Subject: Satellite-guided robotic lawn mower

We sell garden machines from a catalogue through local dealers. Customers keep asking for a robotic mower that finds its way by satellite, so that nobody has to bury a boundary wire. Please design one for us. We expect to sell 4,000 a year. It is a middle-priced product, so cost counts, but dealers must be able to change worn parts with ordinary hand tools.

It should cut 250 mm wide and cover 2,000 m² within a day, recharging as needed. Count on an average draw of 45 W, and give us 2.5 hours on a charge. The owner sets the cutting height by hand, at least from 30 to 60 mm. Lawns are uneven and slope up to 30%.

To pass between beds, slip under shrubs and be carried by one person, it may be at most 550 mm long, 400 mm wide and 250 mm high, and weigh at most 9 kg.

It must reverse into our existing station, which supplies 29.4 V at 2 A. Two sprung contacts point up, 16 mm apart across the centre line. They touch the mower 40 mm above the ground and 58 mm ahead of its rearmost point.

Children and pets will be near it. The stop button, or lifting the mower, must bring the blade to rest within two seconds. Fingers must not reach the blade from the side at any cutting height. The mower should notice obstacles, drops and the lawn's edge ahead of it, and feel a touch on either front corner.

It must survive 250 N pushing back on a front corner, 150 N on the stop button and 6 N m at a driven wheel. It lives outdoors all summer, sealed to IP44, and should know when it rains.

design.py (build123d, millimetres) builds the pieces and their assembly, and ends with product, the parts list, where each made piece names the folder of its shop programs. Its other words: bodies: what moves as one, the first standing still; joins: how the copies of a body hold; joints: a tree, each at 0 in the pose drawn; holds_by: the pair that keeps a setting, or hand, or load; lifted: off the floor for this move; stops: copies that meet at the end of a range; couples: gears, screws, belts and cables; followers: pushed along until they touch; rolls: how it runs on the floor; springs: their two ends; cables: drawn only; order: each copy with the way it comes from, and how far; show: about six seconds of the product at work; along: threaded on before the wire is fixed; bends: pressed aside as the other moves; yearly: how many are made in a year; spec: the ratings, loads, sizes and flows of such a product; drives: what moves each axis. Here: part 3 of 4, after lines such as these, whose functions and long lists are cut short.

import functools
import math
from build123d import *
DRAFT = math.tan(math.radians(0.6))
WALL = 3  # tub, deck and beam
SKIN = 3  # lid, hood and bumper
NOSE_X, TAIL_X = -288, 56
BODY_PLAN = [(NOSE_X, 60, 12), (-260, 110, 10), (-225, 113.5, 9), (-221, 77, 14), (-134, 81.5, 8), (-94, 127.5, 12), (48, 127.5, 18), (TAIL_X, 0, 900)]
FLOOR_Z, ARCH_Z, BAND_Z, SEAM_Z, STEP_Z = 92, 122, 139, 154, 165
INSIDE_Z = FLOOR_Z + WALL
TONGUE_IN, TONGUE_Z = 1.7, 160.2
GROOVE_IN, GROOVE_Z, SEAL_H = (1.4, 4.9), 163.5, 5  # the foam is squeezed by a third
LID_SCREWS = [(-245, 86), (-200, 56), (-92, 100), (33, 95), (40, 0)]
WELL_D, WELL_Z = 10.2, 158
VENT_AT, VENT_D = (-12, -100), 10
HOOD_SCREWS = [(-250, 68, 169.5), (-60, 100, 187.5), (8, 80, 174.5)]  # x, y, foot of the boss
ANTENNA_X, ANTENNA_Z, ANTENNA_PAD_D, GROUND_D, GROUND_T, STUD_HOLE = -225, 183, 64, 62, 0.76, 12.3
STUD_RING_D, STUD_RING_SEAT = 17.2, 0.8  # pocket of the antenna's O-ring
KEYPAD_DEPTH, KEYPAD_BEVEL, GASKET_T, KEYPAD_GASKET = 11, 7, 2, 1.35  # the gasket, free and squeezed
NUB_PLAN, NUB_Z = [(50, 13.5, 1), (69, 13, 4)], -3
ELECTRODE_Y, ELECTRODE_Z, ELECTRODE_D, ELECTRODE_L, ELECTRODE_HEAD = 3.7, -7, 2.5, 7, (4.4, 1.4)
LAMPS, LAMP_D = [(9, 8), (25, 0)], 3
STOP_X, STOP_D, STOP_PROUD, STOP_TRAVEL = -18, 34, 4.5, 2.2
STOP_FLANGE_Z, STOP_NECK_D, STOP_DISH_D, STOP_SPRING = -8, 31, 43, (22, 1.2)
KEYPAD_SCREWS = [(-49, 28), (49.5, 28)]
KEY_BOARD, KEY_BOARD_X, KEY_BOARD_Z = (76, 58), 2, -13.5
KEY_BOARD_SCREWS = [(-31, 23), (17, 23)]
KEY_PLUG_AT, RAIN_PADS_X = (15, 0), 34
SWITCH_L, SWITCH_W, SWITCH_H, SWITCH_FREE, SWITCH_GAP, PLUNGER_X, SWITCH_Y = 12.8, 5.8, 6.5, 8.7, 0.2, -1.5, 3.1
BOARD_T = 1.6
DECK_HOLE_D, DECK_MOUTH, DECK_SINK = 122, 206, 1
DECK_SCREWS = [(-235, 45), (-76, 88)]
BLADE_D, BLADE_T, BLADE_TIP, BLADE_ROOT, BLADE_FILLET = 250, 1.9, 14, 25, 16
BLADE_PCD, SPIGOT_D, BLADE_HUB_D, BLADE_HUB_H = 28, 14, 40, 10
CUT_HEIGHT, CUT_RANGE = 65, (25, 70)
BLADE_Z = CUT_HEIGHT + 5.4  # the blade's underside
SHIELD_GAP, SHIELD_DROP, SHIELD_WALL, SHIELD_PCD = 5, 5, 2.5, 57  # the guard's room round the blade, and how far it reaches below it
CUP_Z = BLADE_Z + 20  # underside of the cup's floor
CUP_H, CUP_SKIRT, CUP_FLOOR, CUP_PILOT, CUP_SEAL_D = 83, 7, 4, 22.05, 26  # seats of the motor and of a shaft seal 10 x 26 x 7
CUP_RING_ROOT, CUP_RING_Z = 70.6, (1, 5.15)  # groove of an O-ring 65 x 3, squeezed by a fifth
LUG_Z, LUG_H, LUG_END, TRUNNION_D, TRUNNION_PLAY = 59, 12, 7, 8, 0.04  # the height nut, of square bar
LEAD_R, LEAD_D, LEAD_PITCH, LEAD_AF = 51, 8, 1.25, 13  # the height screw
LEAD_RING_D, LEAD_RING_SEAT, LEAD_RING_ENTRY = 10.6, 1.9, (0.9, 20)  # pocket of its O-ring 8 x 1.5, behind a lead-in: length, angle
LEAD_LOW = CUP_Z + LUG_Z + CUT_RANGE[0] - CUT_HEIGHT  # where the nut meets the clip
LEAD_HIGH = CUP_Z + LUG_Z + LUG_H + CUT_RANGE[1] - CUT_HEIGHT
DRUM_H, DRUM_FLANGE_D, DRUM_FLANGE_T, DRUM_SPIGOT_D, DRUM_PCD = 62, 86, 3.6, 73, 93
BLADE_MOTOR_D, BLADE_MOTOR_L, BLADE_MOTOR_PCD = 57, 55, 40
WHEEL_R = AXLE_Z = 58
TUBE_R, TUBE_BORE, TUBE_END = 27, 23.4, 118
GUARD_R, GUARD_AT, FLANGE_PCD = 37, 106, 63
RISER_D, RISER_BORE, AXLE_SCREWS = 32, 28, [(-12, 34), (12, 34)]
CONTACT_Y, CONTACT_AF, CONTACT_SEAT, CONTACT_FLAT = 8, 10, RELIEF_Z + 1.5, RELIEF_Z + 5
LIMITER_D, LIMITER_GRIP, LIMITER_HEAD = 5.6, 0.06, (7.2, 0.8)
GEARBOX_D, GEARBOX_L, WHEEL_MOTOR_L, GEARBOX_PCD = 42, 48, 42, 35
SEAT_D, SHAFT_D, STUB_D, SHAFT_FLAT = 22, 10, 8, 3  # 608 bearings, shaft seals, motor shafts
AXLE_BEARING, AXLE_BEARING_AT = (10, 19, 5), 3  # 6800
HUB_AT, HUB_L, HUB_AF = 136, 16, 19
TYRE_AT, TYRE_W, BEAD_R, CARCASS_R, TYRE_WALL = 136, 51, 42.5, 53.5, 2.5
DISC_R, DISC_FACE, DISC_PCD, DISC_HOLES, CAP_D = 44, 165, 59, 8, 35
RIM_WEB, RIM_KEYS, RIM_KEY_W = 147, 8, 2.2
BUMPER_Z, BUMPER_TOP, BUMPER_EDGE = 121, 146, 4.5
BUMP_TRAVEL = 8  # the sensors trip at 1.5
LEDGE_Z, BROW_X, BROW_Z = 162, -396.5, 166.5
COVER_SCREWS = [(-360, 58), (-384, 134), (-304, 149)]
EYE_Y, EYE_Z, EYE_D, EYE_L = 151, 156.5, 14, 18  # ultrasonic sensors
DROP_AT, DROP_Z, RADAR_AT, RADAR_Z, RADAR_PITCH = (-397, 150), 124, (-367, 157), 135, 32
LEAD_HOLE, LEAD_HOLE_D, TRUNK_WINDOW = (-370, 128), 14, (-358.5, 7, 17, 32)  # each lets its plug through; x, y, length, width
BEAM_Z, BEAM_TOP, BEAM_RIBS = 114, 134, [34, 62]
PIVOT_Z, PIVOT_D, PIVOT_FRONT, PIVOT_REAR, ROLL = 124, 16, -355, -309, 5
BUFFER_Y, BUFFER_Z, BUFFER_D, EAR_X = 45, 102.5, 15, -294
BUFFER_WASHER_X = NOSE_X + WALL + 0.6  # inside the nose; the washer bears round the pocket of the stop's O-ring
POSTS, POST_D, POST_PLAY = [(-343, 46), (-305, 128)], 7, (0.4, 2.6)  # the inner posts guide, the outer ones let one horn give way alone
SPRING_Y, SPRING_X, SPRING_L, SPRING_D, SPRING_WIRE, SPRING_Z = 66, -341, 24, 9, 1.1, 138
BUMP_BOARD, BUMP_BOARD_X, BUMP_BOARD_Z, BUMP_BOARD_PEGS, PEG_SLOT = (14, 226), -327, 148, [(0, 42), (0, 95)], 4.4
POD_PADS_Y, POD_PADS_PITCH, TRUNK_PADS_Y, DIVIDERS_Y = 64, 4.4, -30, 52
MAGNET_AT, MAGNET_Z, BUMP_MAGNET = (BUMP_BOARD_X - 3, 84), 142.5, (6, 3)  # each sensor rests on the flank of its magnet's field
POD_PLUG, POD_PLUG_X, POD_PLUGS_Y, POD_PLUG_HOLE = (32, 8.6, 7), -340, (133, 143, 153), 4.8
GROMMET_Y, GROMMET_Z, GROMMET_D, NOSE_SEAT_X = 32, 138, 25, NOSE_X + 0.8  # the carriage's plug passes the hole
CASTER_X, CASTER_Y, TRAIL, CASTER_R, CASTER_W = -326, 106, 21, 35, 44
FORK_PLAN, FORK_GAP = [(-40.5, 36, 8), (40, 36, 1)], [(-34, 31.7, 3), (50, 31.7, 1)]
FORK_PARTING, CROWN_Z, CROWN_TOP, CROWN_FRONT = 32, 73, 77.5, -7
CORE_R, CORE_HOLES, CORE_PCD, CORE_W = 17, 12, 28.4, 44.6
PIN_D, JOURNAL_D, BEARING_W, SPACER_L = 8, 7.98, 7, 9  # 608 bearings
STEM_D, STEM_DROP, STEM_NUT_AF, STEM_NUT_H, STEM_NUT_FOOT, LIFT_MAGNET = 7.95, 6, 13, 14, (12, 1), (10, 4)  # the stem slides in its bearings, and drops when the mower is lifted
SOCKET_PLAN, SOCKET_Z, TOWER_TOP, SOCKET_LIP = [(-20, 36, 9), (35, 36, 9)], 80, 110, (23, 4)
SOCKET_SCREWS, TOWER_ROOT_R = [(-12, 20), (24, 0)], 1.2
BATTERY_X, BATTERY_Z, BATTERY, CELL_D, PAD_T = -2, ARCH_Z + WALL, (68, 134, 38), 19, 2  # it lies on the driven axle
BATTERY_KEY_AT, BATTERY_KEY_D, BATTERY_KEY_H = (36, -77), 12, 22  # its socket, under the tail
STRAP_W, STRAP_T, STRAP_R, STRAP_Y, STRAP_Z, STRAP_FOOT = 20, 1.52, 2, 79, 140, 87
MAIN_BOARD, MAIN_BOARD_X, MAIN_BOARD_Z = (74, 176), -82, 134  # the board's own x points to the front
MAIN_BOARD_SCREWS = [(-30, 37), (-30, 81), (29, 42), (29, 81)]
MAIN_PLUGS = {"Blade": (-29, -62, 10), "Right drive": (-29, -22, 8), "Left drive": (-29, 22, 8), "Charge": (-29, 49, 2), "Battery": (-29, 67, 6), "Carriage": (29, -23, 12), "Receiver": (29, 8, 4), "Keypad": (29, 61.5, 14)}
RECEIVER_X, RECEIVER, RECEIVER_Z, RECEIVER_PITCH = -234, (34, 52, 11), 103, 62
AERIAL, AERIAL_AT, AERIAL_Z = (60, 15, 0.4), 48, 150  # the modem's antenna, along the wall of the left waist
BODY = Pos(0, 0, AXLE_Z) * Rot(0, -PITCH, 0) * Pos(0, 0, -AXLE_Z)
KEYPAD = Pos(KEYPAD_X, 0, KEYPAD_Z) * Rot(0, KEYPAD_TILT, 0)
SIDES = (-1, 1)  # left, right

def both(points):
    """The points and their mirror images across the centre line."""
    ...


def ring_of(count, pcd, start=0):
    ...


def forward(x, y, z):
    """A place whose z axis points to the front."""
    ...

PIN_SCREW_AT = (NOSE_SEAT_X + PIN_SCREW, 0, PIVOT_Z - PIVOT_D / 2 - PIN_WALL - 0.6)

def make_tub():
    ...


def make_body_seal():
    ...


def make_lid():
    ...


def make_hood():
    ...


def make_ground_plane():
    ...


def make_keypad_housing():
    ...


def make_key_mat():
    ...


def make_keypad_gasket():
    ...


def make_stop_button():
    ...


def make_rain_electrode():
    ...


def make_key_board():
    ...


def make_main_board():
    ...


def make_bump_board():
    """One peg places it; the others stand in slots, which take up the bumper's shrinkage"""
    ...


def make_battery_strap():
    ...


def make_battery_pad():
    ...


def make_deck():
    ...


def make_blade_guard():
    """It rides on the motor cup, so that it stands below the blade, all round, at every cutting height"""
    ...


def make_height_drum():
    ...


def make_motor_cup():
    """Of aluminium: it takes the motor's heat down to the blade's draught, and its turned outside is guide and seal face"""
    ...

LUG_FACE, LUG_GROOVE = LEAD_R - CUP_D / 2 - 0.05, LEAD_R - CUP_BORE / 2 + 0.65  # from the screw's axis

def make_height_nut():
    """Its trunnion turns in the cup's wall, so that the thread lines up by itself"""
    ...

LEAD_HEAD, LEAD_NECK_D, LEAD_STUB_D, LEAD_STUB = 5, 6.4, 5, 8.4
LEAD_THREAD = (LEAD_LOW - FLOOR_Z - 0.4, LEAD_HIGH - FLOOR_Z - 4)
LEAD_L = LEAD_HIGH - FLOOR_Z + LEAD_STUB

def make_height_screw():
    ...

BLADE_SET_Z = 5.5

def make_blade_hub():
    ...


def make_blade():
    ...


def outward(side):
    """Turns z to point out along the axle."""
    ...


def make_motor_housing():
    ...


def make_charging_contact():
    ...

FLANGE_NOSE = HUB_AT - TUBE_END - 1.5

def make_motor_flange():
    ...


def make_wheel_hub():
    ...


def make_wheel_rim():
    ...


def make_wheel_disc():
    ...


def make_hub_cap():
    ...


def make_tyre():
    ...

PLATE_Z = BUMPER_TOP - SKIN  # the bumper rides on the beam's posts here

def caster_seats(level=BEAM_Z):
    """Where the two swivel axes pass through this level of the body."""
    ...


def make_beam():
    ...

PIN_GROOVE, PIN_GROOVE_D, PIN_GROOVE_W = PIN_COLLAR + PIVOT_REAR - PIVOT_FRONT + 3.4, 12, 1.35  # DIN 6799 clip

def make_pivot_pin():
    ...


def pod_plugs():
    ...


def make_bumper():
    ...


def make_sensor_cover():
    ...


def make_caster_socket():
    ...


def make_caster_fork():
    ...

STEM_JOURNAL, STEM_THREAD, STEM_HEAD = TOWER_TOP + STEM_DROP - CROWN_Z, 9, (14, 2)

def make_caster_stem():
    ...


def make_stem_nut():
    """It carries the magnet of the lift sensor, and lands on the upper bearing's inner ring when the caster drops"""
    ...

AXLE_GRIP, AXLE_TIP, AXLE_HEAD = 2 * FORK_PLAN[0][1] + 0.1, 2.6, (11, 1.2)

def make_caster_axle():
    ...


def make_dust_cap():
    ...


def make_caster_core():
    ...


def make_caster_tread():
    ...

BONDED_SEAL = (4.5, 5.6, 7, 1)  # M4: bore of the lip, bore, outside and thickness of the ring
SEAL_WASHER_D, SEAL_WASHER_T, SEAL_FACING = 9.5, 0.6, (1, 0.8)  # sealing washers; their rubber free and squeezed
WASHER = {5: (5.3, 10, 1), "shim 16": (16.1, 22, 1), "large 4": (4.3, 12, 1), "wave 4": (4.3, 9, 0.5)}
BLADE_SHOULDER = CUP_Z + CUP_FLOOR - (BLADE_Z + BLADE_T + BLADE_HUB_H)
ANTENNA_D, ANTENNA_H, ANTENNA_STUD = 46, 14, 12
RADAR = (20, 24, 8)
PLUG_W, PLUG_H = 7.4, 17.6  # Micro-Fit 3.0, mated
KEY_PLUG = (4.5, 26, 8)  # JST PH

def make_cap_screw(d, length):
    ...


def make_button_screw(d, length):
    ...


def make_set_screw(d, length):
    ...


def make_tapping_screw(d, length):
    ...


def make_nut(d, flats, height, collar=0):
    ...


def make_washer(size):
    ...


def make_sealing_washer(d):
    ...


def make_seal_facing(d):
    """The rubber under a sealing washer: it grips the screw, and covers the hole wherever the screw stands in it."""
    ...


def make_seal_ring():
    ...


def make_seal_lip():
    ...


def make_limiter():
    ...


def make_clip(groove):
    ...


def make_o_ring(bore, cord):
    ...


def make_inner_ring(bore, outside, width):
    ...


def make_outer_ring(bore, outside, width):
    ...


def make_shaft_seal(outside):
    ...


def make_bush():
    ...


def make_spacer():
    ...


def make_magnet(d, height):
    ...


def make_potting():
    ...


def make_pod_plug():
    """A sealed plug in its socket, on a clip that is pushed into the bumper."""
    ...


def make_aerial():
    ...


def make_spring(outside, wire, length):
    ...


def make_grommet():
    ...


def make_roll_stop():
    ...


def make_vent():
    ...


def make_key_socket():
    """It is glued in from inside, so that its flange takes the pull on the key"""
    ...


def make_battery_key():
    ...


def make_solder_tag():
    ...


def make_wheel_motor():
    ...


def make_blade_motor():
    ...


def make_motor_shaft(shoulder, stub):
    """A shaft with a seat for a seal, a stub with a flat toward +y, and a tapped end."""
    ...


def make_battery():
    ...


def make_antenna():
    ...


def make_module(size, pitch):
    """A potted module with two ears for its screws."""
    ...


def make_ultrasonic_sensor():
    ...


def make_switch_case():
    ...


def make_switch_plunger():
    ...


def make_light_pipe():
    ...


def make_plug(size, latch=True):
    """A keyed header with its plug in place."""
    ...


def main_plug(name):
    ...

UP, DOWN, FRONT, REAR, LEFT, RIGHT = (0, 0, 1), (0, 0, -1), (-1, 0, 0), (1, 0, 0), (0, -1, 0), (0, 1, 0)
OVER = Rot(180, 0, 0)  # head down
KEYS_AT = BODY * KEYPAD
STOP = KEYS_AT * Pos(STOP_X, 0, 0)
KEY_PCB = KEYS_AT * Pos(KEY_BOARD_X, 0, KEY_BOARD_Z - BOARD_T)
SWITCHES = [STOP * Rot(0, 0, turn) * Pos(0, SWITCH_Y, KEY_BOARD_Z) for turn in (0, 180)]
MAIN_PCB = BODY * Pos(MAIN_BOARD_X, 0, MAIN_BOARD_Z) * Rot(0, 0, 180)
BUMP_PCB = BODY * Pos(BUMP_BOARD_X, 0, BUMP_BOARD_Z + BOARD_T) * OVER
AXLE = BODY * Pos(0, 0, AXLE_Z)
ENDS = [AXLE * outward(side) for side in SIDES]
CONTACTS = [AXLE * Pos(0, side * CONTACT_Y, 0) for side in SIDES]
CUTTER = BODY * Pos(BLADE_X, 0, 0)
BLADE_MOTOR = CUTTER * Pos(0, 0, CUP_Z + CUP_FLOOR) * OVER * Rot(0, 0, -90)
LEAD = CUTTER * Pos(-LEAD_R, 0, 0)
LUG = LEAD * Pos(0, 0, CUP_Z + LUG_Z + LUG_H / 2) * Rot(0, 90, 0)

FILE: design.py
SHIELD_SEATS = [CUTTER * Pos(x, y, CUP_Z - CUP_SKIRT - SHIELD_WALL) * OVER for x, y in ring_of(4, SHIELD_PCD)]
PIVOT = BODY * forward(0, 0, PIVOT_Z)
CASTERS = [Pos(CASTER_X, side * CASTER_Y, 0) for side in SIDES]
ROLLERS = [caster * Pos(TRAIL, 0, CASTER_R) * outward(1) for caster in CASTERS]
SWIVEL_BEARINGS = [caster * Pos(0, 0, z) for caster in CASTERS for z in (SOCKET_Z, TOWER_TOP - BEARING_W)]
ROLLER_BEARINGS = [roller * Pos(0, 0, z) for roller in ROLLERS for z in (-CORE_W / 2, CORE_W / 2 - BEARING_W)]
# Screws that pass through a sealed wall, each with a seal under its head
LID_SEATS = [BODY * Pos(x, y, WELL_Z) * OVER for x, y in both(LID_SCREWS)]
HOOD_SEATS = [BODY * Pos(x, y, z - SKIN) * OVER for x, y, z in both(HOOD_SCREWS)]
DRUM_SEATS = [CUTTER * Pos(x, y, FLOOR_Z) * OVER for x, y in ring_of(4, DRUM_PCD, 45)]
CUP_SEATS = [CUTTER * Pos(x, y, CUP_Z) * OVER for x, y in ring_of(4, BLADE_MOTOR_PCD, 45)]
HOUSING_SEATS = [BODY * Pos(x, y, INSIDE_Z) for x, y in both(AXLE_SCREWS)]
LIMITERS = [end * Pos(x, y, TUBE_END) for end in ENDS for x, y in ring_of(4, GEARBOX_PCD)]
GEARBOX_SEATS = [place * Pos(0, 0, WALL + LIMITER_HEAD[1]) for place in LIMITERS]
STOP_SPRING_L = STOP_PROUD - 2.4 - KEY_BOARD_Z
WAIST = [Vector(x, -y) for x, y, _ in BODY_PLAN[3:5]]
AERIAL_SEAT = Pos(WAIST[0] + Vector(0, 0, AERIAL_Z)) * Rot(0, 0, (WAIST[1] - WAIST[0]).get_signed_angle(Vector(1, 0))) * Pos(AERIAL_AT, WALL + (SEAM_Z - AERIAL_Z) * DRAFT) * Rot(math.degrees(math.atan(DRAFT)) - 90, 0, 0)


def lift(z):
    return Pos(0, 0, z)


def plug_place(name):
    return MAIN_PCB * Pos(*MAIN_PLUGS[name][:2], BOARD_T)


if __name__ == "__main__":
    tyre, rim, disc, cap, hub, flange = make_tyre(), make_wheel_rim(), make_wheel_disc(), make_hub_cap(), make_wheel_hub(), make_motor_flange()
    socket, fork, stem, axle, core, tread = make_caster_socket(), make_caster_fork(), make_caster_stem(), make_caster_axle(), make_caster_core(), make_caster_tread()
    dust_cap, contact, electrode, sensor, tag = make_dust_cap(), make_charging_contact(), make_rain_electrode(), make_ultrasonic_sensor(), make_solder_tag()
    wheel_motor, wheel_shaft, shaft_seal, stem_nut, pod_plug = make_wheel_motor(), make_motor_shaft(HUB_AT - TUBE_END, HUB_L), make_shaft_seal(SEAT_D), make_stem_nut(), make_pod_plug()
    inner_608, outer_608 = make_inner_ring(PIN_D, SEAT_D, BEARING_W), make_outer_ring(PIN_D, SEAT_D, BEARING_W)
    cap_screw, large_washer, nut_m4 = make_cap_screw(4, 12), make_washer("large 4"), make_nut(4, 7, 3.2, 5)
    screw_29, screw_35, screw_42 = make_tapping_screw(2.9, 9.5), make_tapping_screw(3.5, 13), make_tapping_screw(4.2, 16)
    washer_35, washer_42, facing_35, facing_42 = make_sealing_washer(3.5), make_sealing_washer(4.2), make_seal_facing(3.5), make_seal_facing(4.2)
    facing, on_facing, on_washer = lift(SEAL_FACING[1] - SEAL_FACING[0]), lift(SEAL_FACING[1]), lift(SEAL_FACING[1] + SEAL_WASHER_T)
    seal_4, lip_4, o_ring_4, on_seal = make_seal_ring(), make_seal_lip(), make_o_ring(4, 1.5), lift(BONDED_SEAL[3])
    assembly = Compound(children=[
        BODY * make_tub(),  # Tub-1
        BODY * Pos(*VENT_AT, ARCH_Z) * make_vent(),  # Vent-1
        BODY * Pos(*BATTERY_KEY_AT, ARCH_Z) * make_key_socket(),  # Battery key socket-1
        BODY * Pos(*BATTERY_KEY_AT, ARCH_Z) * make_battery_key(),  # Battery key-1
        BODY * lift((TONGUE_Z + GROOVE_Z - SEAL_H) / 2) * make_body_seal(),  # Body seal-1
        BODY * make_lid(),  # Lid-1
        *[seat * on_facing * washer_42 for seat in LID_SEATS],  # Lid screw seal
        *[seat * facing * facing_42 for seat in LID_SEATS],  # Lid screw seal lip
        *[seat * on_washer * screw_42 for seat in LID_SEATS],  # Lid screw
        BODY * make_hood(),  # Hood-1
        *[seat * on_facing * washer_35 for seat in HOOD_SEATS],  # Hood screw seal
        *[seat * facing * facing_35 for seat in HOOD_SEATS],  # Hood screw seal lip
        *[seat * on_washer * screw_35 for seat in HOOD_SEATS],  # Hood screw
        BODY * Pos(ANTENNA_X, 0, ANTENNA_Z) * make_ground_plane(),  # Ground plane-1
        BODY * Pos(ANTENNA_X, 0, ANTENNA_Z + (GROUND_T - STUD_RING_SEAT) / 2) * make_o_ring(12, 2),  # Antenna O-ring-1
        BODY * Pos(ANTENNA_X, 0, ANTENNA_Z + GROUND_T) * make_antenna(),  # Antenna-1
        BODY * Pos(ANTENNA_X, 0, ANTENNA_Z - SKIN) * OVER * make_nut(12, 18, 6),  # Antenna nut-1
        KEYS_AT * make_keypad_housing(),  # Keypad housing-1
        KEYS_AT * make_key_mat(),  # Key mat-1
        *[KEYS_AT * Pos(at) * make_light_pipe() for at in both(LAMPS)],  # Light pipe
        KEYS_AT * lift(-KEYPAD_DEPTH - (KEYPAD_GASKET + GASKET_T) / 2) * make_keypad_gasket(),  # Keypad gasket-1
        *[KEYS_AT * Pos(x, y, -KEYPAD_DEPTH - KEYPAD_GASKET - SKIN) * OVER * make_tapping_screw(3.5, 12) for x, y in both(KEYPAD_SCREWS)],  # Keypad screw
        *[KEYS_AT * forward(NUB_PLAN[-1][0], side * ELECTRODE_Y, ELECTRODE_Z) * electrode for side in SIDES],  # Rain electrode
        STOP * make_stop_button(),  # Stop button-1
        STOP * lift(KEY_BOARD_Z) * make_spring(*STOP_SPRING, STOP_SPRING_L),  # Stop spring-1
        *[place * make_switch_case() for place in SWITCHES],  # Stop switch
        *[place * make_switch_plunger() for place in SWITCHES],  # Stop switch plunger
        KEY_PCB * make_key_board(),  # Key board-1
        KEY_PCB * Pos(KEY_PLUG_AT) * OVER * make_plug(KEY_PLUG, False),  # Key board plug-1
        *[KEYS_AT * Pos(x, y, KEY_BOARD_Z - BOARD_T) * OVER * screw_29 for x, y in both(KEY_BOARD_SCREWS)],  # Key board screw
        BODY * Pos(BATTERY_X, 0, BATTERY_Z) * make_battery(),  # Battery-1
        BODY * Pos(BATTERY_X, 0, BATTERY_Z + BATTERY[2] - 0.15 * PAD_T) * make_battery_pad(),  # Battery pad-1

        BODY * Pos(BATTERY_X, 0, STRAP_Z) * make_battery_strap(),  # Battery strap-1
        *[BODY * Pos(x, y, STRAP_Z + STRAP_T) * screw_35 for x, y in both([(BATTERY_X, STRAP_Y)])],  # Strap screw
        MAIN_PCB * make_main_board(),  # Main board-1
        *[MAIN_PCB * Pos(x, y, BOARD_T) * screw_29 for x, y in both(MAIN_BOARD_SCREWS)],  # Main board screw
        *[plug_place(name) * main_plug(name) for name in ("Left drive", "Right drive")],  # Motor plug
        plug_place("Blade") * main_plug("Blade"),  # Blade plug-1
        plug_place("Carriage") * main_plug("Carriage"),  # Carriage plug-1
        plug_place("Battery") * main_plug("Battery"),  # Battery plug-1
        plug_place("Charge") * main_plug("Charge"),  # Charge plug-1
        plug_place("Keypad") * main_plug("Keypad"),  # Keypad plug-1
        plug_place("Receiver") * main_plug("Receiver"),  # Receiver plug-1
        BODY * Pos(RECEIVER_X, 0, RECEIVER_Z) * make_module(RECEIVER, RECEIVER_PITCH),  # Receiver-1
        *[BODY * Pos(x, y, RECEIVER_Z + 2) * screw_29 for x, y in both([(RECEIVER_X, RECEIVER_PITCH / 2)])],  # Receiver screw
        BODY * AERIAL_SEAT * make_aerial(),  # Modem antenna-1
        BODY * make_deck(),  # Deck-1
        *[BODY * Pos(x, y, FLOOR_Z - WALL + DECK_SINK) * OVER * screw_42 for x, y in both(DECK_SCREWS)],  # Deck screw
        CUTTER * lift(INSIDE_Z) * make_height_drum(),  # Height drum-1
        CUTTER * lift(INSIDE_Z + sum(CUP_RING_Z) / 2) * make_o_ring(65, 3),  # Cup O-ring-1
        CUTTER * lift(INSIDE_Z + 0.78) * make_o_ring(76, 2),  # Drum O-ring-1
        *[seat * on_facing * washer_35 for seat in DRUM_SEATS],  # Drum screw seal
        *[seat * facing * facing_35 for seat in DRUM_SEATS],  # Drum screw seal lip
        *[seat * on_washer * screw_35 for seat in DRUM_SEATS],  # Drum screw
        LEAD * lift(FLOOR_Z) * make_height_screw(),  # Height screw-1
        LEAD * lift(FLOOR_Z + LEAD_RING_ENTRY[0] + LEAD_RING_SEAT / 2) * make_o_ring(LEAD_D, 1.5),  # Height screw O-ring-1
        LEAD * lift(LEAD_LOW - 0.75) * make_clip(6),  # Height clip-1
        LEAD * lift(LEAD_HIGH) * make_washer(5),  # Height stop washer-1
        LEAD * lift(LEAD_HIGH + 1) * make_nut(5, 8, 4.7, 6.2),  # Height stop nut-1
        CUTTER * lift(CUP_Z) * make_motor_cup(),  # Motor cup-1
        LUG * make_height_nut(),  # Height nut-1
        LUG * lift(LUG_GROOVE + 0.05) * make_clip(6),  # Height nut clip-1
        CUTTER * lift(CUP_Z - CUP_SKIRT) * make_shaft_seal(CUP_SEAL_D),  # Blade shaft seal-1
        BLADE_MOTOR * make_blade_motor(),  # Blade motor-1
        BLADE_MOTOR * make_motor_shaft(BLADE_SHOULDER, BLADE_HUB_H + BLADE_T - 0.1),  # Blade motor shaft-1
        *[seat * seal_4 for seat in CUP_SEATS],  # Blade motor screw seal
        *[seat * lip_4 for seat in CUP_SEATS],  # Blade motor screw seal lip
        *[seat * on_seal * cap_screw for seat in CUP_SEATS],  # Blade motor screw
        CUTTER * lift(BLADE_Z + BLADE_T) * make_blade_hub(),  # Blade hub-1
        CUTTER * Location((SHAFT_FLAT + 16, 0, BLADE_Z + BLADE_T + BLADE_SET_Z), (0, 90, 0)) * make_set_screw(5, 16),  # Blade set screw-1
        CUTTER * lift(BLADE_Z + 0.1) * OVER * large_washer,  # Blade hub washer-1
        CUTTER * lift(BLADE_Z - 0.9) * OVER * make_button_screw(4, 10),  # Blade hub screw-1
        CUTTER * lift(BLADE_Z) * make_blade_guard(),  # Blade guard-1
        *[seat * large_washer for seat in SHIELD_SEATS],  # Guard washer
        *[seat * lift(1) * make_button_screw(4, 10) for seat in SHIELD_SEATS],  # Guard screw
        CUTTER * lift(BLADE_Z) * make_blade(),  # Blade-1
        *[CUTTER * Pos(x, y, BLADE_Z) * OVER * make_button_screw(5, 10) for x, y in ring_of(4, BLADE_PCD, 45)],  # Blade screw
        AXLE * make_motor_housing(),  # Motor housing-1
        BODY * lift(FLOOR_Z - 0.78) * make_o_ring(RISER_D, 2),  # Riser O-ring-1
        *[seat * on_facing * washer_42 for seat in HOUSING_SEATS],  # Housing screw seal
        *[seat * facing * facing_42 for seat in HOUSING_SEATS],  # Housing screw seal lip
        *[seat * on_washer * make_tapping_screw(4.2, 13) for seat in HOUSING_SEATS],  # Housing screw
        *[place * lift(CONTACT_SEAT) * contact for place in CONTACTS],  # Charging contact
        *[place * lift(CONTACT_SEAT + 0.58) * o_ring_4 for place in CONTACTS],  # Contact O-ring
        *[place * lift(CONTACT_FLAT) * tag for place in CONTACTS],  # Solder tag
        *[place * lift(CONTACT_FLAT + 0.3) * make_washer("wave 4") for place in CONTACTS],  # Contact washer
        *[place * lift(CONTACT_FLAT + 0.8) * Rot(0, 0, 30) * nut_m4 for place in CONTACTS],  # Contact nut
        *[end * lift(TUBE_END) * flange for end in ENDS],  # Motor flange
        *[end * lift(TUBE_END - 1.3) * make_o_ring(48.5, 2) for end in ENDS],  # Flange O-ring
        *[end * Pos(x, y, TUBE_END + WALL) * screw_35 for end in ENDS for x, y in ring_of(4, FLANGE_PCD, 45)],  # Flange screw
        *[end * lift(TUBE_END) * wheel_motor for end in ENDS],  # Wheel motor
        *[end * lift(TUBE_END) * wheel_shaft for end in ENDS],  # Wheel motor shaft
        *[place * make_limiter() for place in LIMITERS],  # Gearbox limiter
        *[seat * seal_4 for seat in GEARBOX_SEATS],  # Gearbox screw seal
        *[seat * lip_4 for seat in GEARBOX_SEATS],  # Gearbox screw seal lip
        *[seat * on_seal * cap_screw for seat in GEARBOX_SEATS],  # Gearbox screw
        *[end * lift(TUBE_END + AXLE_BEARING_AT) * make_inner_ring(*AXLE_BEARING) for end in ENDS],  # Axle bearing inner ring
        *[end * lift(TUBE_END + AXLE_BEARING_AT) * make_outer_ring(*AXLE_BEARING) for end in ENDS],  # Axle bearing outer ring
        *[end * lift(TUBE_END + FLANGE_NOSE) * OVER * shaft_seal for end in ENDS],  # Wheel shaft seal
        *[end * lift(HUB_AT) * hub for end in ENDS],  # Wheel hub
        *[end * lift(TYRE_AT) * rim for end in ENDS],  # Wheel rim
        *[AXLE * Pos(0, side * TYRE_AT, 0) * outward(-1) * tyre for side in SIDES],  # Tyre
        *[end * lift(DISC_FACE) * disc for end in ENDS],  # Wheel disc
        *[end * Pos(x, y, RIM_WEB) * OVER * screw_35 for end in ENDS for x, y in ring_of(DISC_HOLES, DISC_PCD)],  # Rim screw
        *[end * lift(HUB_AT + HUB_L + WALL) * large_washer for end in ENDS],  # Wheel washer
        *[end * lift(HUB_AT + HUB_L + WALL + 1) * cap_screw for end in ENDS],  # Wheel screw
        *[end * lift(DISC_FACE) * cap for end in ENDS],  # Hub cap
        PIVOT * lift(-NOSE_SEAT_X) * make_pivot_pin(),  # Pivot pin-1
        BODY * Pos(PIN_SCREW_AT) * OVER * make_cap_screw(5, 16),  # Pivot screw-1
        PIVOT * lift(1.1 - PIVOT_FRONT) * make_washer("shim 16"),  # Pivot washer-1
        PIVOT * lift(PIN_GROOVE + 0.025 - NOSE_SEAT_X) * make_clip(PIN_GROOVE_D),  # Pivot clip-1
        *[place * make_bush() for place in (PIVOT * lift(-PIVOT_FRONT), PIVOT * lift(-PIVOT_REAR) * OVER)],  # Pivot bush
        *[BODY * forward(NOSE_SEAT_X, side * BUFFER_Y, BUFFER_Z) * make_roll_stop() for side in SIDES],  # Roll stop
        *[BODY * forward(NOSE_SEAT_X + 0.58, side * BUFFER_Y, BUFFER_Z) * o_ring_4 for side in SIDES],  # Roll stop O-ring
        *[BODY * forward(BUFFER_WASHER_X, side * BUFFER_Y, BUFFER_Z) * OVER * large_washer for side in SIDES],  # Roll stop washer
        *[BODY * forward(BUFFER_WASHER_X + WASHER["large 4"][2], side * BUFFER_Y, BUFFER_Z) * OVER * nut_m4 for side in SIDES],  # Roll stop nut
        BODY * forward(NOSE_X + 0.16, GROMMET_Y, GROMMET_Z) * make_grommet(),  # Grommet-1
        BODY * make_beam(),  # Beam-1
        *[BODY * Pos(x, y, MAGNET_Z - BUMP_MAGNET[1]) * make_magnet(*BUMP_MAGNET) for x, y in both([MAGNET_AT])],  # Bump magnet
        *[BODY * forward(SPRING_X + SPRING_L, side * SPRING_Y, SPRING_Z) * make_spring(SPRING_D, SPRING_WIRE, SPRING_L) for side in SIDES],  # Bumper spring
        BODY * make_bumper(),  # Bumper-1
        *[BODY * Pos(x, y, BUMPER_TOP + 0.3) * large_washer for x, y in both(POSTS)],  # Post washer
        *[BODY * Pos(x, y, BUMPER_TOP + 1.3) * screw_35 for x, y in both(POSTS)],  # Post screw
        BUMP_PCB * make_bump_board(),  # Bump board-1
        BODY * make_potting(),  # Potting-1
        *[BODY * Pos(x, y, BUMPER_TOP) * pod_plug for x, y in pod_plugs()],  # Bump board plug
        *[BODY * Pos(x, y, RADAR_Z) * OVER * make_module(RADAR, RADAR_PITCH) for x, y in both([RADAR_AT])],  # Grass radar
        *[BODY * Pos(x, y + way * RADAR_PITCH / 2, RADAR_Z - 2) * OVER * screw_29 for x, y in both([RADAR_AT]) for way in SIDES],  # Radar screw
        *[BODY * Pos(x, y, DROP_Z) * OVER * sensor for x, y in both([DROP_AT])],  # Drop sensor
        BODY * make_sensor_cover(),  # Sensor cover-1
        *[BODY * forward(BROW_X, side * EYE_Y, EYE_Z) * sensor for side in SIDES],  # Obstacle sensor
        *[BODY * Pos(x, y, PLATE_Z) * OVER * screw_35 for x, y in both(COVER_SCREWS)],  # Cover screw
        *[caster * socket for caster in CASTERS],  # Caster socket
        *[BODY * Pos(x + dx, y + dy, BEAM_Z - WALL) * OVER * screw_35 for x, y in caster_seats() for dx, dy in both(SOCKET_SCREWS)],  # Socket screw
        *[place * inner_608 for place in SWIVEL_BEARINGS],  # Swivel bearing inner ring
        *[place * outer_608 for place in SWIVEL_BEARINGS],  # Swivel bearing outer ring
        *[caster * lift(SOCKET_Z + BEARING_W) * make_spacer() for caster in CASTERS],  # Swivel spacer
        *[caster * fork for caster in CASTERS],  # Caster fork
        *[caster * lift(CROWN_Z) * stem for caster in CASTERS],  # Caster stem
        *[caster * lift(TOWER_TOP + STEM_DROP) * stem_nut for caster in CASTERS],  # Stem nut
        *[caster * lift(TOWER_TOP + STEM_DROP + STEM_NUT_H - LIFT_MAGNET[1]) * make_magnet(*LIFT_MAGNET) for caster in CASTERS],  # Lift magnet
        *[roller * lift(-FORK_PLAN[0][1]) * axle for roller in ROLLERS],  # Caster axle
        *[roller * lift(AXLE_GRIP + 0.05 - FORK_PLAN[0][1]) * make_clip(7) for roller in ROLLERS],  # Axle clip
        *[roller * turn * lift(CORE_W / 2) * dust_cap for roller in ROLLERS for turn in (OVER, Location())],  # Dust cap
        *[place * inner_608 for place in ROLLER_BEARINGS],  # Caster bearing inner ring
        *[place * outer_608 for place in ROLLER_BEARINGS],  # Caster bearing outer ring
        *[roller * core for roller in ROLLERS],  # Caster core
        *[roller * tread for roller in ROLLERS],  # Caster tread
    ])


def point(x, y, z, place=BODY):
    """Where a point of the body, or of another place, lies."""
    return [round(v, 3) for v in (place * Pos(x, y, z)).position]


def way(direction, place=BODY):
    return [round(v, 5) for v in (place * Pos(Vector(direction).normalized())).position - place.position]


def copies(name, *numbers):
    return [f"{name}-{n}" for n in numbers or (1,)]


def run(name, count, start=1):
    return copies(name, *range(start, start + count))


def made(name, material, finish, **more):
    return {name: {"folder": name.lower().replace(" ", "_"), "material": material, "finish": finish, **more}}


def bought(what, *names, **more):
    return {name: {"bought": what, **more} for name in names}


def screw_seals(what, grams, rubber, *screws):
    return {**bought(what, *[f"{name} screw seal" for name in screws], material="stainless steel", finish="stainless steel", grams=grams),
            **bought(what, *[f"{name} screw seal lip" for name in screws], material=f"rubber {rubber}", finish="black", grams=round(grams / 6, 2))}


def sealing_washers(d, *screws):
    return screw_seals(f"sealing washer for {d} screws, {SEAL_WASHER_D} across, stainless with a bonded EPDM face", 0.3, "EPDM", *screws)


def thread(male, d, pitch, start, end):
    return {"male": male, "d": d, "pitch": pitch, "from": list(start), "to": list(end)}


def face_threads(pcd, start):
    return [thread(False, 4, 0.7, (x, y, 0), (x, y, -9)) for x, y in ring_of(4, pcd, start)]


def end_thread(end):
    return [thread(False, 4, 0.7, (0, 0, end - 0.5), (0, 0, end - 11.5))]


def put(pieces, direction=None, travel=30, place=BODY, **more):
    step = {"put": [pieces] if isinstance(pieces, str) else pieces, **more}
    return {**step, "from": way(direction, place), "travel": travel} if direction else step


def sealed_screws(name, count, direction, travel=30, start=1):
    screws, rings, lips = (run(f"{name} {piece}", count, start) for piece in ("screw", "screw seal", "screw seal lip"))
    return [put(rings + lips, direction, travel), put(screws, direction, travel)]


def cable(d, colour, *points):
    """A lead through points (body, x, y, z, heading), given in the body's own sizes."""
    return {"d": d, "finish": f"{colour} rubber", "through": [[body, point(*at), way(heading)] for body, *at, heading in points]}


def plug_top(name, offset=0):
    x, y, _ = MAIN_PLUGS[name]
    return "chassis", MAIN_BOARD_X - x, offset - y, MAIN_BOARD_Z + BOARD_T + PLUG_H, DOWN


def on_keypad(x, y, z, heading):
    return "chassis", *point(x, y, z, KEYPAD), way(heading, KEYPAD)


def sensor_leads(side):
    """In one pod: from the radar, the drop sensor and the obstacle sensor to their plugs, and from there to the pads of the bump board."""
    z, pads = BUMPER_TOP + POD_PLUG[2] / 2, BUMP_BOARD_Z + BOARD_T
    at = lambda x, y, z, heading: ("bumper", x, side * y, z, (heading[0], side * heading[1], heading[2]))
    plug = lambda k, end: at(POD_PLUG_X + end * POD_PLUG[0] / 2, POD_PLUGS_Y[k], z, REAR)
    hole = lambda dx, dy: at(LEAD_HOLE[0] + dx, LEAD_HOLE[1] + dy, PLATE_Z - 0.5, UP)
    tail = lambda k, x, y: [plug(k, 1), at(-317.5 + 2.5 * k, POD_PLUGS_Y[k] - 6.5 - 2.5 * k, z + 2, (0, -1, 0.25)), at(-319 + 2.5 * k, 116, pads + 6, (-0.3, -1, 0.15)), at(x, 92, pads + 6.8, LEFT), at(x, y + 6.8, pads + 6.8, LEFT), at(x, y, pads, DOWN)]
    return [
        cable(2, "grey", at(RADAR_AT[0] + RADAR[0] / 2, RADAR_AT[1], RADAR_Z - 4, REAR), at(-350, 149, 133, (0, -1, 0.3)), at(-354, 131, 133.5, (-0.6, -1, 0)), at(-363, 124.5, 136, (-1, -0.1, 0.6)), hole(2.5, -3), at(-362.5, 130.5, z, (1, 0.8, 0.1)), plug(0, -1)),
        cable(2, "grey", at(DROP_AT[0] + EYE_D / 2, DROP_AT[1], 134, REAR), at(-380, 140, 134, (0.5, -1, 0.05)), hole(-3, 0.5), at(-371.5, 135.8, z, (0.25, 1, 0)), plug(1, -1)),
        # This one lies in a loop, so that the cover can be lifted and then unplugged.
        cable(2, "grey", at(BROW_X + EYE_L, EYE_Y, EYE_Z, REAR), at(-346, 152, 160, REAR), at(-337, 143, 160, LEFT), at(-346, 134, 159, FRONT), at(-360, 136, 156, (-1, 0.3, -0.2)), at(-367, 145.5, 152.5, (0, 1, -0.3)), plug(2, -1)),
        *[cable(2, "grey", *tail(k, BUMP_BOARD_X + 2.5 * (k - 1), POD_PADS_Y - POD_PADS_PITCH * (k - 1))) for k in range(3)],
    ]


def drive_group(n):
    side, first = SIDES[n - 1], 4 * n - 3
    out, inward = (0, side, 0), (0, -side, 0)
    return {"group": f"drive {n}", "steps": [
        put(f"Motor flange-{n}"), put([f"Axle bearing outer ring-{n}", f"Axle bearing inner ring-{n}"], inward), put(run("Gearbox limiter", 4, first), out),
        put([f"Wheel motor-{n}", f"Wheel motor shaft-{n}"], inward, 50),  # a sleeve backs the inner ring, through the empty seat of the seal
        *sealed_screws("Gearbox", 4, out, start=first), put(f"Wheel shaft seal-{n}", out, 40), put(f"Flange O-ring-{n}", inward, 100)]}


def wheel_group(n):
    side = SIDES[n - 1]
    return {"group": f"wheel {n}", "steps": [put(f"Wheel rim-{n}"), put(f"Tyre-{n}", (0, side, 0), 60), put(f"Wheel disc-{n}", (0, side, 0), 40), put(run("Rim screw", DISC_HOLES, DISC_HOLES * (n - 1) + 1), (0, -side, 0), 50)]}


def caster_groups(n):
    low, high, level = 2 * n - 1, 2 * n, Location()
    bearing = lambda kind, k, direction: put([f"{kind} bearing outer ring-{k}", f"{kind} bearing inner ring-{k}"], direction, 20, level)
    return [
        {"group": f"fork {n}", "steps": [put(f"Caster fork-{n}"), put(f"Caster stem-{n}", DOWN, 110, level)]},
        {"group": f"swivel {n}", "steps": [put(f"Caster socket-{n}"), bearing("Swivel", low, DOWN), put(f"Swivel spacer-{n}", UP, 30, level), bearing("Swivel", high, UP), put(f"@fork {n}", DOWN, 50, level), put(f"Stem nut-{n}", UP, 20, level), put(f"Lift magnet-{n}", UP, 10, level)]},
        {"group": f"roller {n}", "steps": [put(f"Caster core-{n}"), put(f"Caster tread-{n}", LEFT, 50, level), bearing("Caster", low, LEFT), bearing("Caster", high, RIGHT)]}]


def fit_caster(n):
    level = Location()
    return [put(f"@swivel {n}", DOWN, 40), put(run("Socket screw", 3, 3 * n - 2), DOWN, 100), put(f"@roller {n}", DOWN, 70, level), put(copies("Dust cap", 2 * n - 1, 2 * n), DOWN, 50, level),
            put(f"Caster axle-{n}", LEFT, 85, level), put(f"Axle clip-{n}", FRONT, 15, level)]


def fit_wheel(n):
    out = (0, SIDES[n - 1], 0)
    return [put(f"Wheel hub-{n}", out), put(f"@wheel {n}", out, 70), put(f"Wheel washer-{n}", out), put(f"Wheel screw-{n}", out), put(f"Hub cap-{n}", out)]


def wheel_body(n):
    return [f"{name}-{n}" for name in ("Wheel motor shaft", "Axle bearing inner ring", "Wheel hub", "Wheel rim", "Tyre", "Wheel disc", "Wheel washer", "Wheel screw", "Hub cap")] + run("Rim screw", DISC_HOLES, DISC_HOLES * (n - 1) + 1)


def fork_body(n):
    return [f"{name}-{n}" for name in ("Caster fork", "Caster stem", "Stem nut", "Lift magnet", "Caster axle", "Axle clip")] + [c for name in ("Caster bearing inner ring", "Dust cap") for c in run(name, 2, 2 * n - 1)]


HANDS = {1: "left", 2: "right"}
HEIGHT_RANGE = [limit - CUT_HEIGHT for limit in CUT_RANGE]
BLACK, GLOSS, GREY, RUBBER = "#262626 plastic", "#141414 plastic", "#66686b plastic", "#202020 rubber"
WHEEL_MOTOR = "brushless planetary gear motor 42 mm, 24 V 25 W, 60 rpm, 3 N m, Hall sensors"
BLADE_MOTOR_NAME = "brushless motor 57 mm, 24 V 100 W, 3000 rpm, Hall sensors and winding thermistor"
SEALED_608 = "deep-groove ball bearing 608-2RS, 8 x 22 x 7"
MICROSWITCH = "sealed long-stroke snap-action switch for boards, 13 x 6, trips at 0.7 of 2.2 mm, 2 A 30 V"
LOCKED = "stainless, with locking patch"
OWN_PLUGS = ("Blade", "Carriage", "Battery", "Charge", "Keypad", "Receiver")
MAIN_PLUG_COPIES = run("Motor plug", 2) + [f"{name} plug-1" for name in OWN_PLUGS]
BATTERY_TOP, MOTOR_TOP, MOTOR_END = BATTERY_Z + BATTERY[2], CUP_Z + CUP_FLOOR + BLADE_MOTOR_L, TUBE_END - GEARBOX_L - WHEEL_MOTOR_L

product = {
    "name": "Robotic lawn mower with satellite guidance",
    "yearly": 4000,
    "pieces": {
        # The foam of the body seal and the keypad gasket is closed-cell EPDM
        **made("Tub", "ASA", BLACK), **made("Lid", "ASA", GLOSS), **made("Hood", "ASA", GREY), **made("Body seal", "foam", "black"),
        **made("Ground plane", "aluminium 5052-H32", "aluminium"), **made("Keypad housing", "ASA", BLACK), **made("Key mat", "rubber EPDM", "#2e2e2e rubber"),
        **made("Keypad gasket", "foam", "black"), **made("Stop button", "ASA", "#d0202e plastic"), **made("Rain electrode", "brass C360", "nickel"),
        **made("Key board", "FR4", "green"), **made("Main board", "FR4", "green"), **made("Bump board", "FR4", "green"),
        **made("Battery strap", "galvanised steel DX51D", "zinc steel"), **made("Battery pad", "foam", "black"),
        **made("Deck", "PP", "#333333 plastic"), **made("Height drum", "acetal (POM)", BLACK), **made("Motor cup", "aluminium 6061-T6", "aluminium"), **made("Blade guard", "PA6-GF30", BLACK),
        **made("Height nut", "brass C360", "brass", threads=[thread(False, LEAD_D, LEAD_PITCH, (-LUG_H / 2, 0, 0), (LUG_H / 2, 0, 0))]),
        **made("Height screw", "stainless steel 303", "stainless steel", threads=[thread(True, LEAD_D, LEAD_PITCH, (0, 0, LEAD_THREAD[0]), (0, 0, LEAD_THREAD[1])), thread(True, LEAD_STUB_D, 0.8, (0, 0, LEAD_L), (0, 0, LEAD_L - LEAD_STUB + 1))]),
        **made("Blade hub", "aluminium 6061-T6", "aluminium"), **made("Blade", "stainless steel 420", "stainless steel"),
        **made("Motor housing", "PA6-GF30", BLACK), **made("Motor flange", "PA6-GF30", BLACK), **made("Charging contact", "brass C360", "nickel"),
        **made("Wheel hub", "sintered stainless steel", "stainless steel"), **made("Wheel rim", "PP", BLACK), **made("Wheel disc", "PA6", BLACK), **made("Hub cap", "PP", BLACK), **made("Tyre", "rubber NR", RUBBER),
        **made("Beam", "PA6-GF30", BLACK), **made("Pivot pin", "aluminium 6061-T6", "grey aluminium"), **made("Bumper", "ASA", "#333333 plastic"), **made("Sensor cover", "ASA", "#3c3c3c plastic"),
        **made("Caster socket", "PA6-GF30", BLACK), **made("Caster fork", "PA6-GF30", BLACK), **made("Caster core", "PA6-GF30", BLACK), **made("Caster tread", "rubber NR", RUBBER),
        **made("Caster stem", "stainless steel 304", "stainless steel", threads=[thread(True, 6, 1, (0, 0, STEM_JOURNAL + STEM_THREAD), (0, 0, STEM_JOURNAL + 1))]),
        **made("Stem nut", "aluminium 6061-T6", "aluminium", threads=[thread(False, 6, 1, (0, 0, 0), (0, 0, STEM_NUT_H - LIFT_MAGNET[1]))]),  # set with thread locker
        **made("Caster axle", "stainless steel 304", "blackened steel"), **made("Dust cap", "acetal (POM)", BLACK),
        **made("Stop spring", "stainless steel 304", "stainless steel"), **made("Bumper spring", "stainless steel 304", "stainless steel"),
        **bought(WHEEL_MOTOR, "Wheel motor", material="steel", finish="steel", grams=620, threads=face_threads(GEARBOX_PCD, 0)),
        **bought(WHEEL_MOTOR, "Wheel motor shaft", material="stainless steel", finish="steel", grams=20, threads=end_thread(HUB_AT - TUBE_END + HUB_L)),
        **bought(BLADE_MOTOR_NAME, "Blade motor", material="aluminium and steel", finish="black paint", grams=600, threads=face_threads(BLADE_MOTOR_PCD, 45)),
        **bought(BLADE_MOTOR_NAME, "Blade motor shaft", material="stainless steel", finish="steel", grams=15, threads=end_thread(BLADE_SHOULDER + BLADE_HUB_H + BLADE_T - 0.1)),
        **bought("lithium-ion battery pack 25.9 V 5 Ah, 7S2P 18650, with protection board, thermistor and a loop for the battery key", "Battery", material="lithium-ion cells", finish="#2a5db0 plastic", grams=780),
        **bought("dual-band GNSS antenna, 46 mm, M12 stud", "Antenna", material="plastic and ceramic", finish=BLACK, grams=60, threads=[thread(True, 12, 1, (0, 0, 0), (0, 0, -ANTENNA_STUD))]),
        **bought("RTK receiver module with LTE modem, 5 V 2 W", "Receiver", material="aluminium and FR4", finish="aluminium", grams=35),
        **bought("self-adhesive flexible LTE antenna, 60 x 15, with coax lead", "Modem antenna", material="polyimide and copper", finish="black plastic", grams=1),
        **bought("24 GHz radar sensor module, potted, 5 V 0.3 W", "Grass radar", material="potted ABS", finish=BLACK, grams=7),
        **bought("sealed ultrasonic sensor 14 x 18, flange 16, 5 V 0.1 W", "Drop sensor", "Obstacle sensor", material="aluminium", finish="black paint", grams=5),
        **bought(MICROSWITCH, "Stop switch", material="pbt", finish="black plastic", grams=0.5), **bought(MICROSWITCH, "Stop switch plunger", material="pbt", finish="red plastic", grams=0.01),
        **bought("light pipe 3 x 11 with a domed head", "Light pipe", material="PC", finish="clear", grams=0.1),
        **bought("Micro-Fit 3.0 header with plug, 8 way, 8.5 A", "Motor plug", material="PA6", finish="black plastic", grams=2.5),
        **{f"{name} plug": {"bought": f"Micro-Fit 3.0 header with plug, {MAIN_PLUGS[name][2]} way, 8.5 A", "material": "PA6", "finish": "black plastic", "grams": 2} for name in OWN_PLUGS},
        **bought("JST PH header with plug, 12 way", "Key board plug", material="PA6", finish="white plastic", grams=1),
        **bought("sealed wire-to-wire plug and socket, 3 way, IP67, with panel clip", "Bump board plug", material="PA6", finish="black plastic", grams=2),
        **bought("two-part polyurethane potting resin, soft, poured", "Potting", material="polyurethane", finish="grey plastic", grams=18),
        **bought("snap-in breather vent with PTFE membrane, 10 mm hole", "Vent", material="PA6", finish=BLACK, grams=0.6),
        **bought("pull-out battery key with sealed socket for a 12 mm hole, push-on tabs, 20 A", "Battery key socket", "Battery key", material="PA6", finish="red plastic", grams=6),
        **bought("membrane grommet for a 25 mm hole, 5 mm cable, 3 mm panel, threaded on the lead before its plug", "Grommet", material="rubber EPDM", finish=RUBBER, grams=3),
        **bought("polyurethane bump stop 15 x 15, 95 Shore A, with M4 x 10 stud", "Roll stop", material="polyurethane", finish=RUBBER, grams=6, threads=[thread(True, 4, 0.7, (0, 0, 0), (0, 0, -10))]),
        **bought("rotary shaft seal 10 x 22 x 7, type AS, nbr", "Wheel shaft seal", material="rubber NBR", finish=RUBBER, grams=4.6),
        **bought("rotary shaft seal 10 x 26 x 7, type AS, nbr", "Blade shaft seal", material="rubber NBR", finish=RUBBER, grams=6.5),
        **bought("flanged plain bush 16 x 18 x 12, flange 24, plastic", "Pivot bush", material="acetal (POM)", finish="grey plastic", grams=1.1),
        **bought("bearing spacer 8.2 x 12 x 16, steel", "Swivel spacer", material="zinc steel", finish="zinc steel", grams=7.5),
        **bought("flanged compression limiter for M4, 5.6 x 3, stainless", "Gearbox limiter", material="stainless steel", finish="stainless steel", grams=0.4),
        **bought("shim ring DIN 988 16 x 22 x 1, stainless", "Pivot washer", material="stainless steel", finish="stainless steel", grams=1.4),
        **bought("solder tag M4, tail bent up 45 deg", "Solder tag", material="brass, tinned", finish="tinned", grams=0.15),
        **bought("large or penny washer ISO7093 M4, 12 x 1, stainless", "Blade hub washer", "Wheel washer", "Post washer", "Guard washer", "Roll stop washer", material="stainless steel", finish="stainless steel", grams=0.8),
        **sealing_washers(3.5, "Hood", "Drum"), **sealing_washers(4.2, "Lid", "Housing"),
        **screw_seals("self-centring bonded seal M4, 4.5 x 7 x 1, stainless and nitrile", 0.13, "NBR", "Gearbox", "Blade motor"),
        **bought(SEALED_608, "Swivel bearing inner ring", "Caster bearing inner ring", material="steel", finish="steel", grams=3.5),
        **bought(SEALED_608, "Swivel bearing outer ring", "Caster bearing outer ring", material="steel", finish="steel", grams=8.5),
        **bought("BEARING 6800", "Axle bearing inner ring", "Axle bearing outer ring"),
        **bought("TAPPING 4.2x16, stainless", "Lid screw", "Deck screw"), **bought("TAPPING 4.2x13, stainless", "Housing screw"), **bought("TAPPING 3.5x12, stainless", "Keypad screw"),
        **bought("TAPPING 3.5x13, stainless", "Hood screw", "Strap screw", "Drum screw", "Flange screw", "Rim screw", "Post screw", "Cover screw", "Socket screw"),
        **bought("TAPPING 2.9x9.5, stainless", "Key board screw", "Main board screw", "Receiver screw", "Radar screw"),
        # M4 screws that bear on plastic are tightened to 1 N m; the patch keeps them, whichever way wheel and blade turn.
        **bought(f"ISO4762 M4x12, {LOCKED}", "Blade motor screw", "Gearbox screw", "Wheel screw"), **bought(f"ISO4762 M5x16, {LOCKED}", "Pivot screw"),
        **bought(f"ISO7380 M4x10, {LOCKED}", "Blade hub screw", "Guard screw"), **bought(f"ISO7380 M5x10, {LOCKED}", "Blade screw"), **bought(f"ISO4026 M5x16, {LOCKED}", "Blade set screw"),
        **bought("MAGNET 6x3", "Bump magnet"), **bought("MAGNET 10x4", "Lift magnet"), **bought(f"ISO4035 M12x1, {LOCKED}", "Antenna nut"), **bought("DIN137 M4", "Contact washer"),
        **bought("ISO10511 M4, stainless", "Contact nut", "Roll stop nut"), **bought("ISO7040 M5, stainless", "Height stop nut"), **bought("ISO7089 M5, stainless", "Height stop washer", material="stainless steel"),
        **bought("DIN6799 6", "Height clip", "Height nut clip"),
        # These clips stand in the weather.
        **bought("DIN6799 7", "Axle clip", material="stainless steel", finish="stainless steel"), **bought("DIN6799 12", "Pivot clip", material="stainless steel", finish="stainless steel"),
        **bought("ORING 12x2", "Antenna O-ring"), **bought("ORING 65x3", "Cup O-ring"), **bought("ORING 76x2", "Drum O-ring"), **bought("ORING 8x1.5", "Height screw O-ring"),
        **bought("ORING 32x2", "Riser O-ring"), **bought("ORING 4x1.5", "Contact O-ring", "Roll stop O-ring"), **bought("ORING 48.5x2", "Flange O-ring"),
    },

    "bodies": {
        "chassis": ["Tub-1"],
        **{f"{hand} wheel": wheel_body(n) for n, hand in HANDS.items()},
        "height screw": ["Height screw-1", "Height clip-1", "Height stop washer-1", "Height stop nut-1"],
        "cup": ["Motor cup-1", "Height nut-1", "Height nut clip-1", "Blade shaft seal-1", "Blade motor-1", "Blade guard-1", *[c for name in ("Blade motor screw seal", "Blade motor screw seal lip", "Blade motor screw", "Guard washer", "Guard screw") for c in run(name, 4)]],
        "blade": ["Blade motor shaft-1", "Blade hub-1", "Blade set screw-1", "Blade hub washer-1", "Blade hub screw-1", "Blade-1", *run("Blade screw", 4)],
        "carriage": ["Beam-1", *run("Bump magnet", 2), *run("Pivot bush", 2), *run("Bumper spring", 2), *run("Post washer", 4), *run("Post screw", 4), *run("Caster socket", 2), *run("Socket screw", 6), *run("Swivel bearing outer ring", 4)],
        "bumper": ["Bumper-1", "Sensor cover-1", "Bump board-1", "Potting-1", *run("Bump board plug", 6), *run("Grass radar", 2), *run("Radar screw", 4), *run("Drop sensor", 2), *run("Obstacle sensor", 2), *run("Cover screw", 6)],
        **{f"{hand} swivel": [*run("Swivel bearing inner ring", 2, 2 * n - 1), f"Swivel spacer-{n}"] for n, hand in HANDS.items()},
        **{f"{hand} fork": fork_body(n) for n, hand in HANDS.items()},
        **{f"{hand} caster": [f"Caster core-{n}", f"Caster tread-{n}", *run("Caster bearing outer ring", 2, 2 * n - 1)] for n, hand in HANDS.items()},
        "stop button": ["Stop button-1"],
        **{f"plunger {n}": [f"Stop switch plunger-{n}"] for n in (1, 2)},
    },
    "joins": [
        ["Vent-1", "Tub-1", "snap"], ["Battery key socket-1", "Tub-1", "glue"], ["Battery key-1", "Battery key socket-1", "snap"], ["Grommet-1", "Tub-1", "snap"], ["Key mat-1", "Keypad housing-1", "glue"], ["Battery pad-1", "Battery strap-1", "glue"], ["Modem antenna-1", "Tub-1", "glue"], ["Pivot pin-1", "Tub-1", "press"],
        ["Blade shaft seal-1", "Motor cup-1", "press"], ["Key board plug-1", "Key board-1", "solder"], ["Potting-1", "Bumper-1", "glue"], ["Bump board-1", "Potting-1", "glue"],
        *[[limiter, f"Motor flange-{k // 4 + 1}", "press"] for k, limiter in enumerate(run("Gearbox limiter", 8))],
        *[[pipe, "Keypad housing-1", "glue"] for pipe in run("Light pipe", 3)], *[[pin, "Keypad housing-1", "glue"] for pin in run("Rain electrode", 2)],
        *[[plug, "Main board-1", "solder"] for plug in MAIN_PLUG_COPIES], *[[plug, "Bumper-1", "snap"] for plug in run("Bump board plug", 6)],
        *[join for n in HANDS for join in (
            [f"Axle bearing outer ring-{n}", f"Motor flange-{n}", "press"], [f"Axle bearing inner ring-{n}", f"Wheel motor shaft-{n}", "press"], [f"Wheel shaft seal-{n}", f"Motor flange-{n}", "press"],
            [f"Hub cap-{n}", f"Wheel disc-{n}", "snap"], [f"Pivot bush-{n}", "Beam-1", "press"], [f"Drop sensor-{n}", "Bumper-1", "glue"], [f"Obstacle sensor-{n}", "Sensor cover-1", "glue"],
            [f"Bump magnet-{n}", "Beam-1", "glue"], [f"Lift magnet-{n}", f"Stem nut-{n}", "glue"], [f"Stop switch-{n}", "Key board-1", "solder"],
            [f"Caster stem-{n}", f"Caster fork-{n}", "press"], [f"Caster tread-{n}", f"Caster core-{n}", "overmould"])],
        # The outer rings are gripped by crush ribs, and their load keeps them on their shoulders.
        *[[f"{kind} bearing outer ring-{k}", f"Caster {seat}-{(k + 1) // 2}", "press"] for kind, seat in (("Swivel", "socket"), ("Caster", "core")) for k in range(1, 5)],
    ],
    "joints": [
        *[{"name": f"{hand} wheel", "type": "hinge", "on": "chassis", "moves": f"{hand} wheel", "at": [0, SIDES[n - 1] * (TUBE_END + 6), AXLE_Z], "axis": LEFT} for n, hand in HANDS.items()],
        {"name": "height screw", "type": "hinge", "on": "chassis", "moves": "height screw", "at": point(0, 0, FLOOR_Z + 8, LEAD), "axis": way(DOWN), "range": [360 * h / LEAD_PITCH for h in HEIGHT_RANGE], "holds_by": ["Height screw O-ring-1", "Height screw-1"]},  # the thread locks itself as well
        {"name": "cutting height", "type": "slide", "on": "chassis", "moves": "cup", "at": point(0, 0, INSIDE_Z + 10, CUTTER), "axis": way(UP), "range": HEIGHT_RANGE},
        {"name": "blade", "type": "hinge", "on": "cup", "moves": "blade", "at": point(0, 0, CUP_Z + CUP_FLOOR, CUTTER), "axis": way(DOWN)},
        {"name": "carriage roll", "type": "hinge", "on": "chassis", "moves": "carriage", "at": point((PIVOT_FRONT + PIVOT_REAR) / 2, 0, PIVOT_Z), "axis": way(REAR), "range": [-ROLL, ROLL], "lifted": True},  # in use the ground lifts one caster
        {"name": "bump", "type": "slide", "on": "carriage", "moves": "bumper", "at": point(POSTS[0][0], 0, PLATE_Z), "axis": way(REAR), "range": [0, BUMP_TRAVEL]},
        *[{"name": f"{hand} swivel", "type": "hinge", "on": "carriage", "moves": f"{hand} swivel", "at": point(0, 0, (SOCKET_Z + TOWER_TOP) / 2, CASTERS[n - 1]), "axis": UP} for n, hand in HANDS.items()],
        *[{"name": f"{hand} drop", "type": "slide", "on": f"{hand} swivel", "moves": f"{hand} fork", "at": point(0, 0, (SOCKET_Z + TOWER_TOP) / 2, CASTERS[n - 1]), "axis": DOWN, "range": [0, STEM_DROP], "holds_by": "load", "lifted": True} for n, hand in HANDS.items()],
        *[{"name": f"{hand} caster", "type": "hinge", "on": f"{hand} fork", "moves": f"{hand} caster", "at": point(0, 0, 0, ROLLERS[n - 1]), "axis": LEFT} for n, hand in HANDS.items()],
        {"name": "stop", "type": "slide", "on": "chassis", "moves": "stop button", "at": point(0, 0, STOP_FLANGE_Z + 2.5, STOP), "axis": way(DOWN, STOP), "range": [0, STOP_TRAVEL]},
        *[{"name": f"plunger {n}", "type": "slide", "on": "chassis", "moves": f"plunger {n}", "at": point(PLUNGER_X, 0, SWITCH_H, place), "axis": way(DOWN, STOP), "range": [0, STOP_TRAVEL - SWITCH_GAP]} for n, place in enumerate(SWITCHES, 1)],
    ],
    "couples": [{"follows": "cutting height", "drive": "height screw", "ratio": LEAD_PITCH / 360, "between": ["Height nut-1", "Height screw-1"]}],
    "followers": [{"joint": f"plunger {n}", "between": [f"Stop switch plunger-{n}", "Stop button-1"], "toward": -1} for n in (1, 2)],
    "stops": [
        {"joint": "cutting height", "at": HEIGHT_RANGE[0], "between": ["Height nut-1", "Height clip-1"]}, {"joint": "cutting height", "at": HEIGHT_RANGE[1], "between": ["Height nut-1", "Height stop washer-1"]},
        {"joint": "carriage roll", "at": ROLL, "between": ["Beam-1", "Roll stop-1"]}, {"joint": "carriage roll", "at": -ROLL, "between": ["Beam-1", "Roll stop-2"]},
        {"joint": "bump", "at": 0, "between": ["Bumper-1", "Beam-1"]}, {"joint": "bump", "at": BUMP_TRAVEL, "between": ["Bumper-1", "Beam-1"]},
        *[{"joint": f"{hand} drop", "at": 0, "between": [f"Caster fork-{n}", f"Swivel bearing inner ring-{2 * n - 1}"]} for n, hand in HANDS.items()],
        *[{"joint": f"{hand} drop", "at": STEM_DROP, "between": [f"Stem nut-{n}", f"Swivel bearing inner ring-{2 * n}"]} for n, hand in HANDS.items()],
        {"joint": "stop", "at": 0, "between": ["Stop button-1", "Keypad housing-1"]}, {"joint": "stop", "at": STOP_TRAVEL, "between": ["Stop button-1", "Key board-1"]},
    ],
    "bends": [["Key mat-1", "Stop button-1"]],
    "springs": [
        {"copy": "Stop spring-1", "from": ["chassis", point(0, 0, KEY_BOARD_Z, STOP)], "to": ["stop button", point(0, 0, KEY_BOARD_Z + STOP_SPRING_L, STOP)]},
        *[{"copy": f"Bumper spring-{n}", "from": ["carriage", point(SPRING_X + SPRING_L, side * SPRING_Y, SPRING_Z)], "to": ["bumper", point(SPRING_X, side * SPRING_Y, SPRING_Z)]} for n, side in zip(HANDS, SIDES)],
    ],
    "drives": [
        *[{"joint": f"{hand} wheel", "by": [f"Wheel motor-{n}", f"Wheel motor shaft-{n}"], "rated": 3, "peak": 6, "speed": 360} for n, hand in HANDS.items()],
        {"joint": "blade", "by": ["Blade motor-1", "Blade motor shaft-1"], "rated": 0.3, "peak": 0.6, "speed": 18000},
    ],
    "rolls": {"along": FRONT, "wheels": [[f"{hand} {kind}", f"{tyre}-{n}"] for kind, tyre in (("wheel", "Tyre"), ("caster", "Caster tread")) for n, hand in HANDS.items()]},
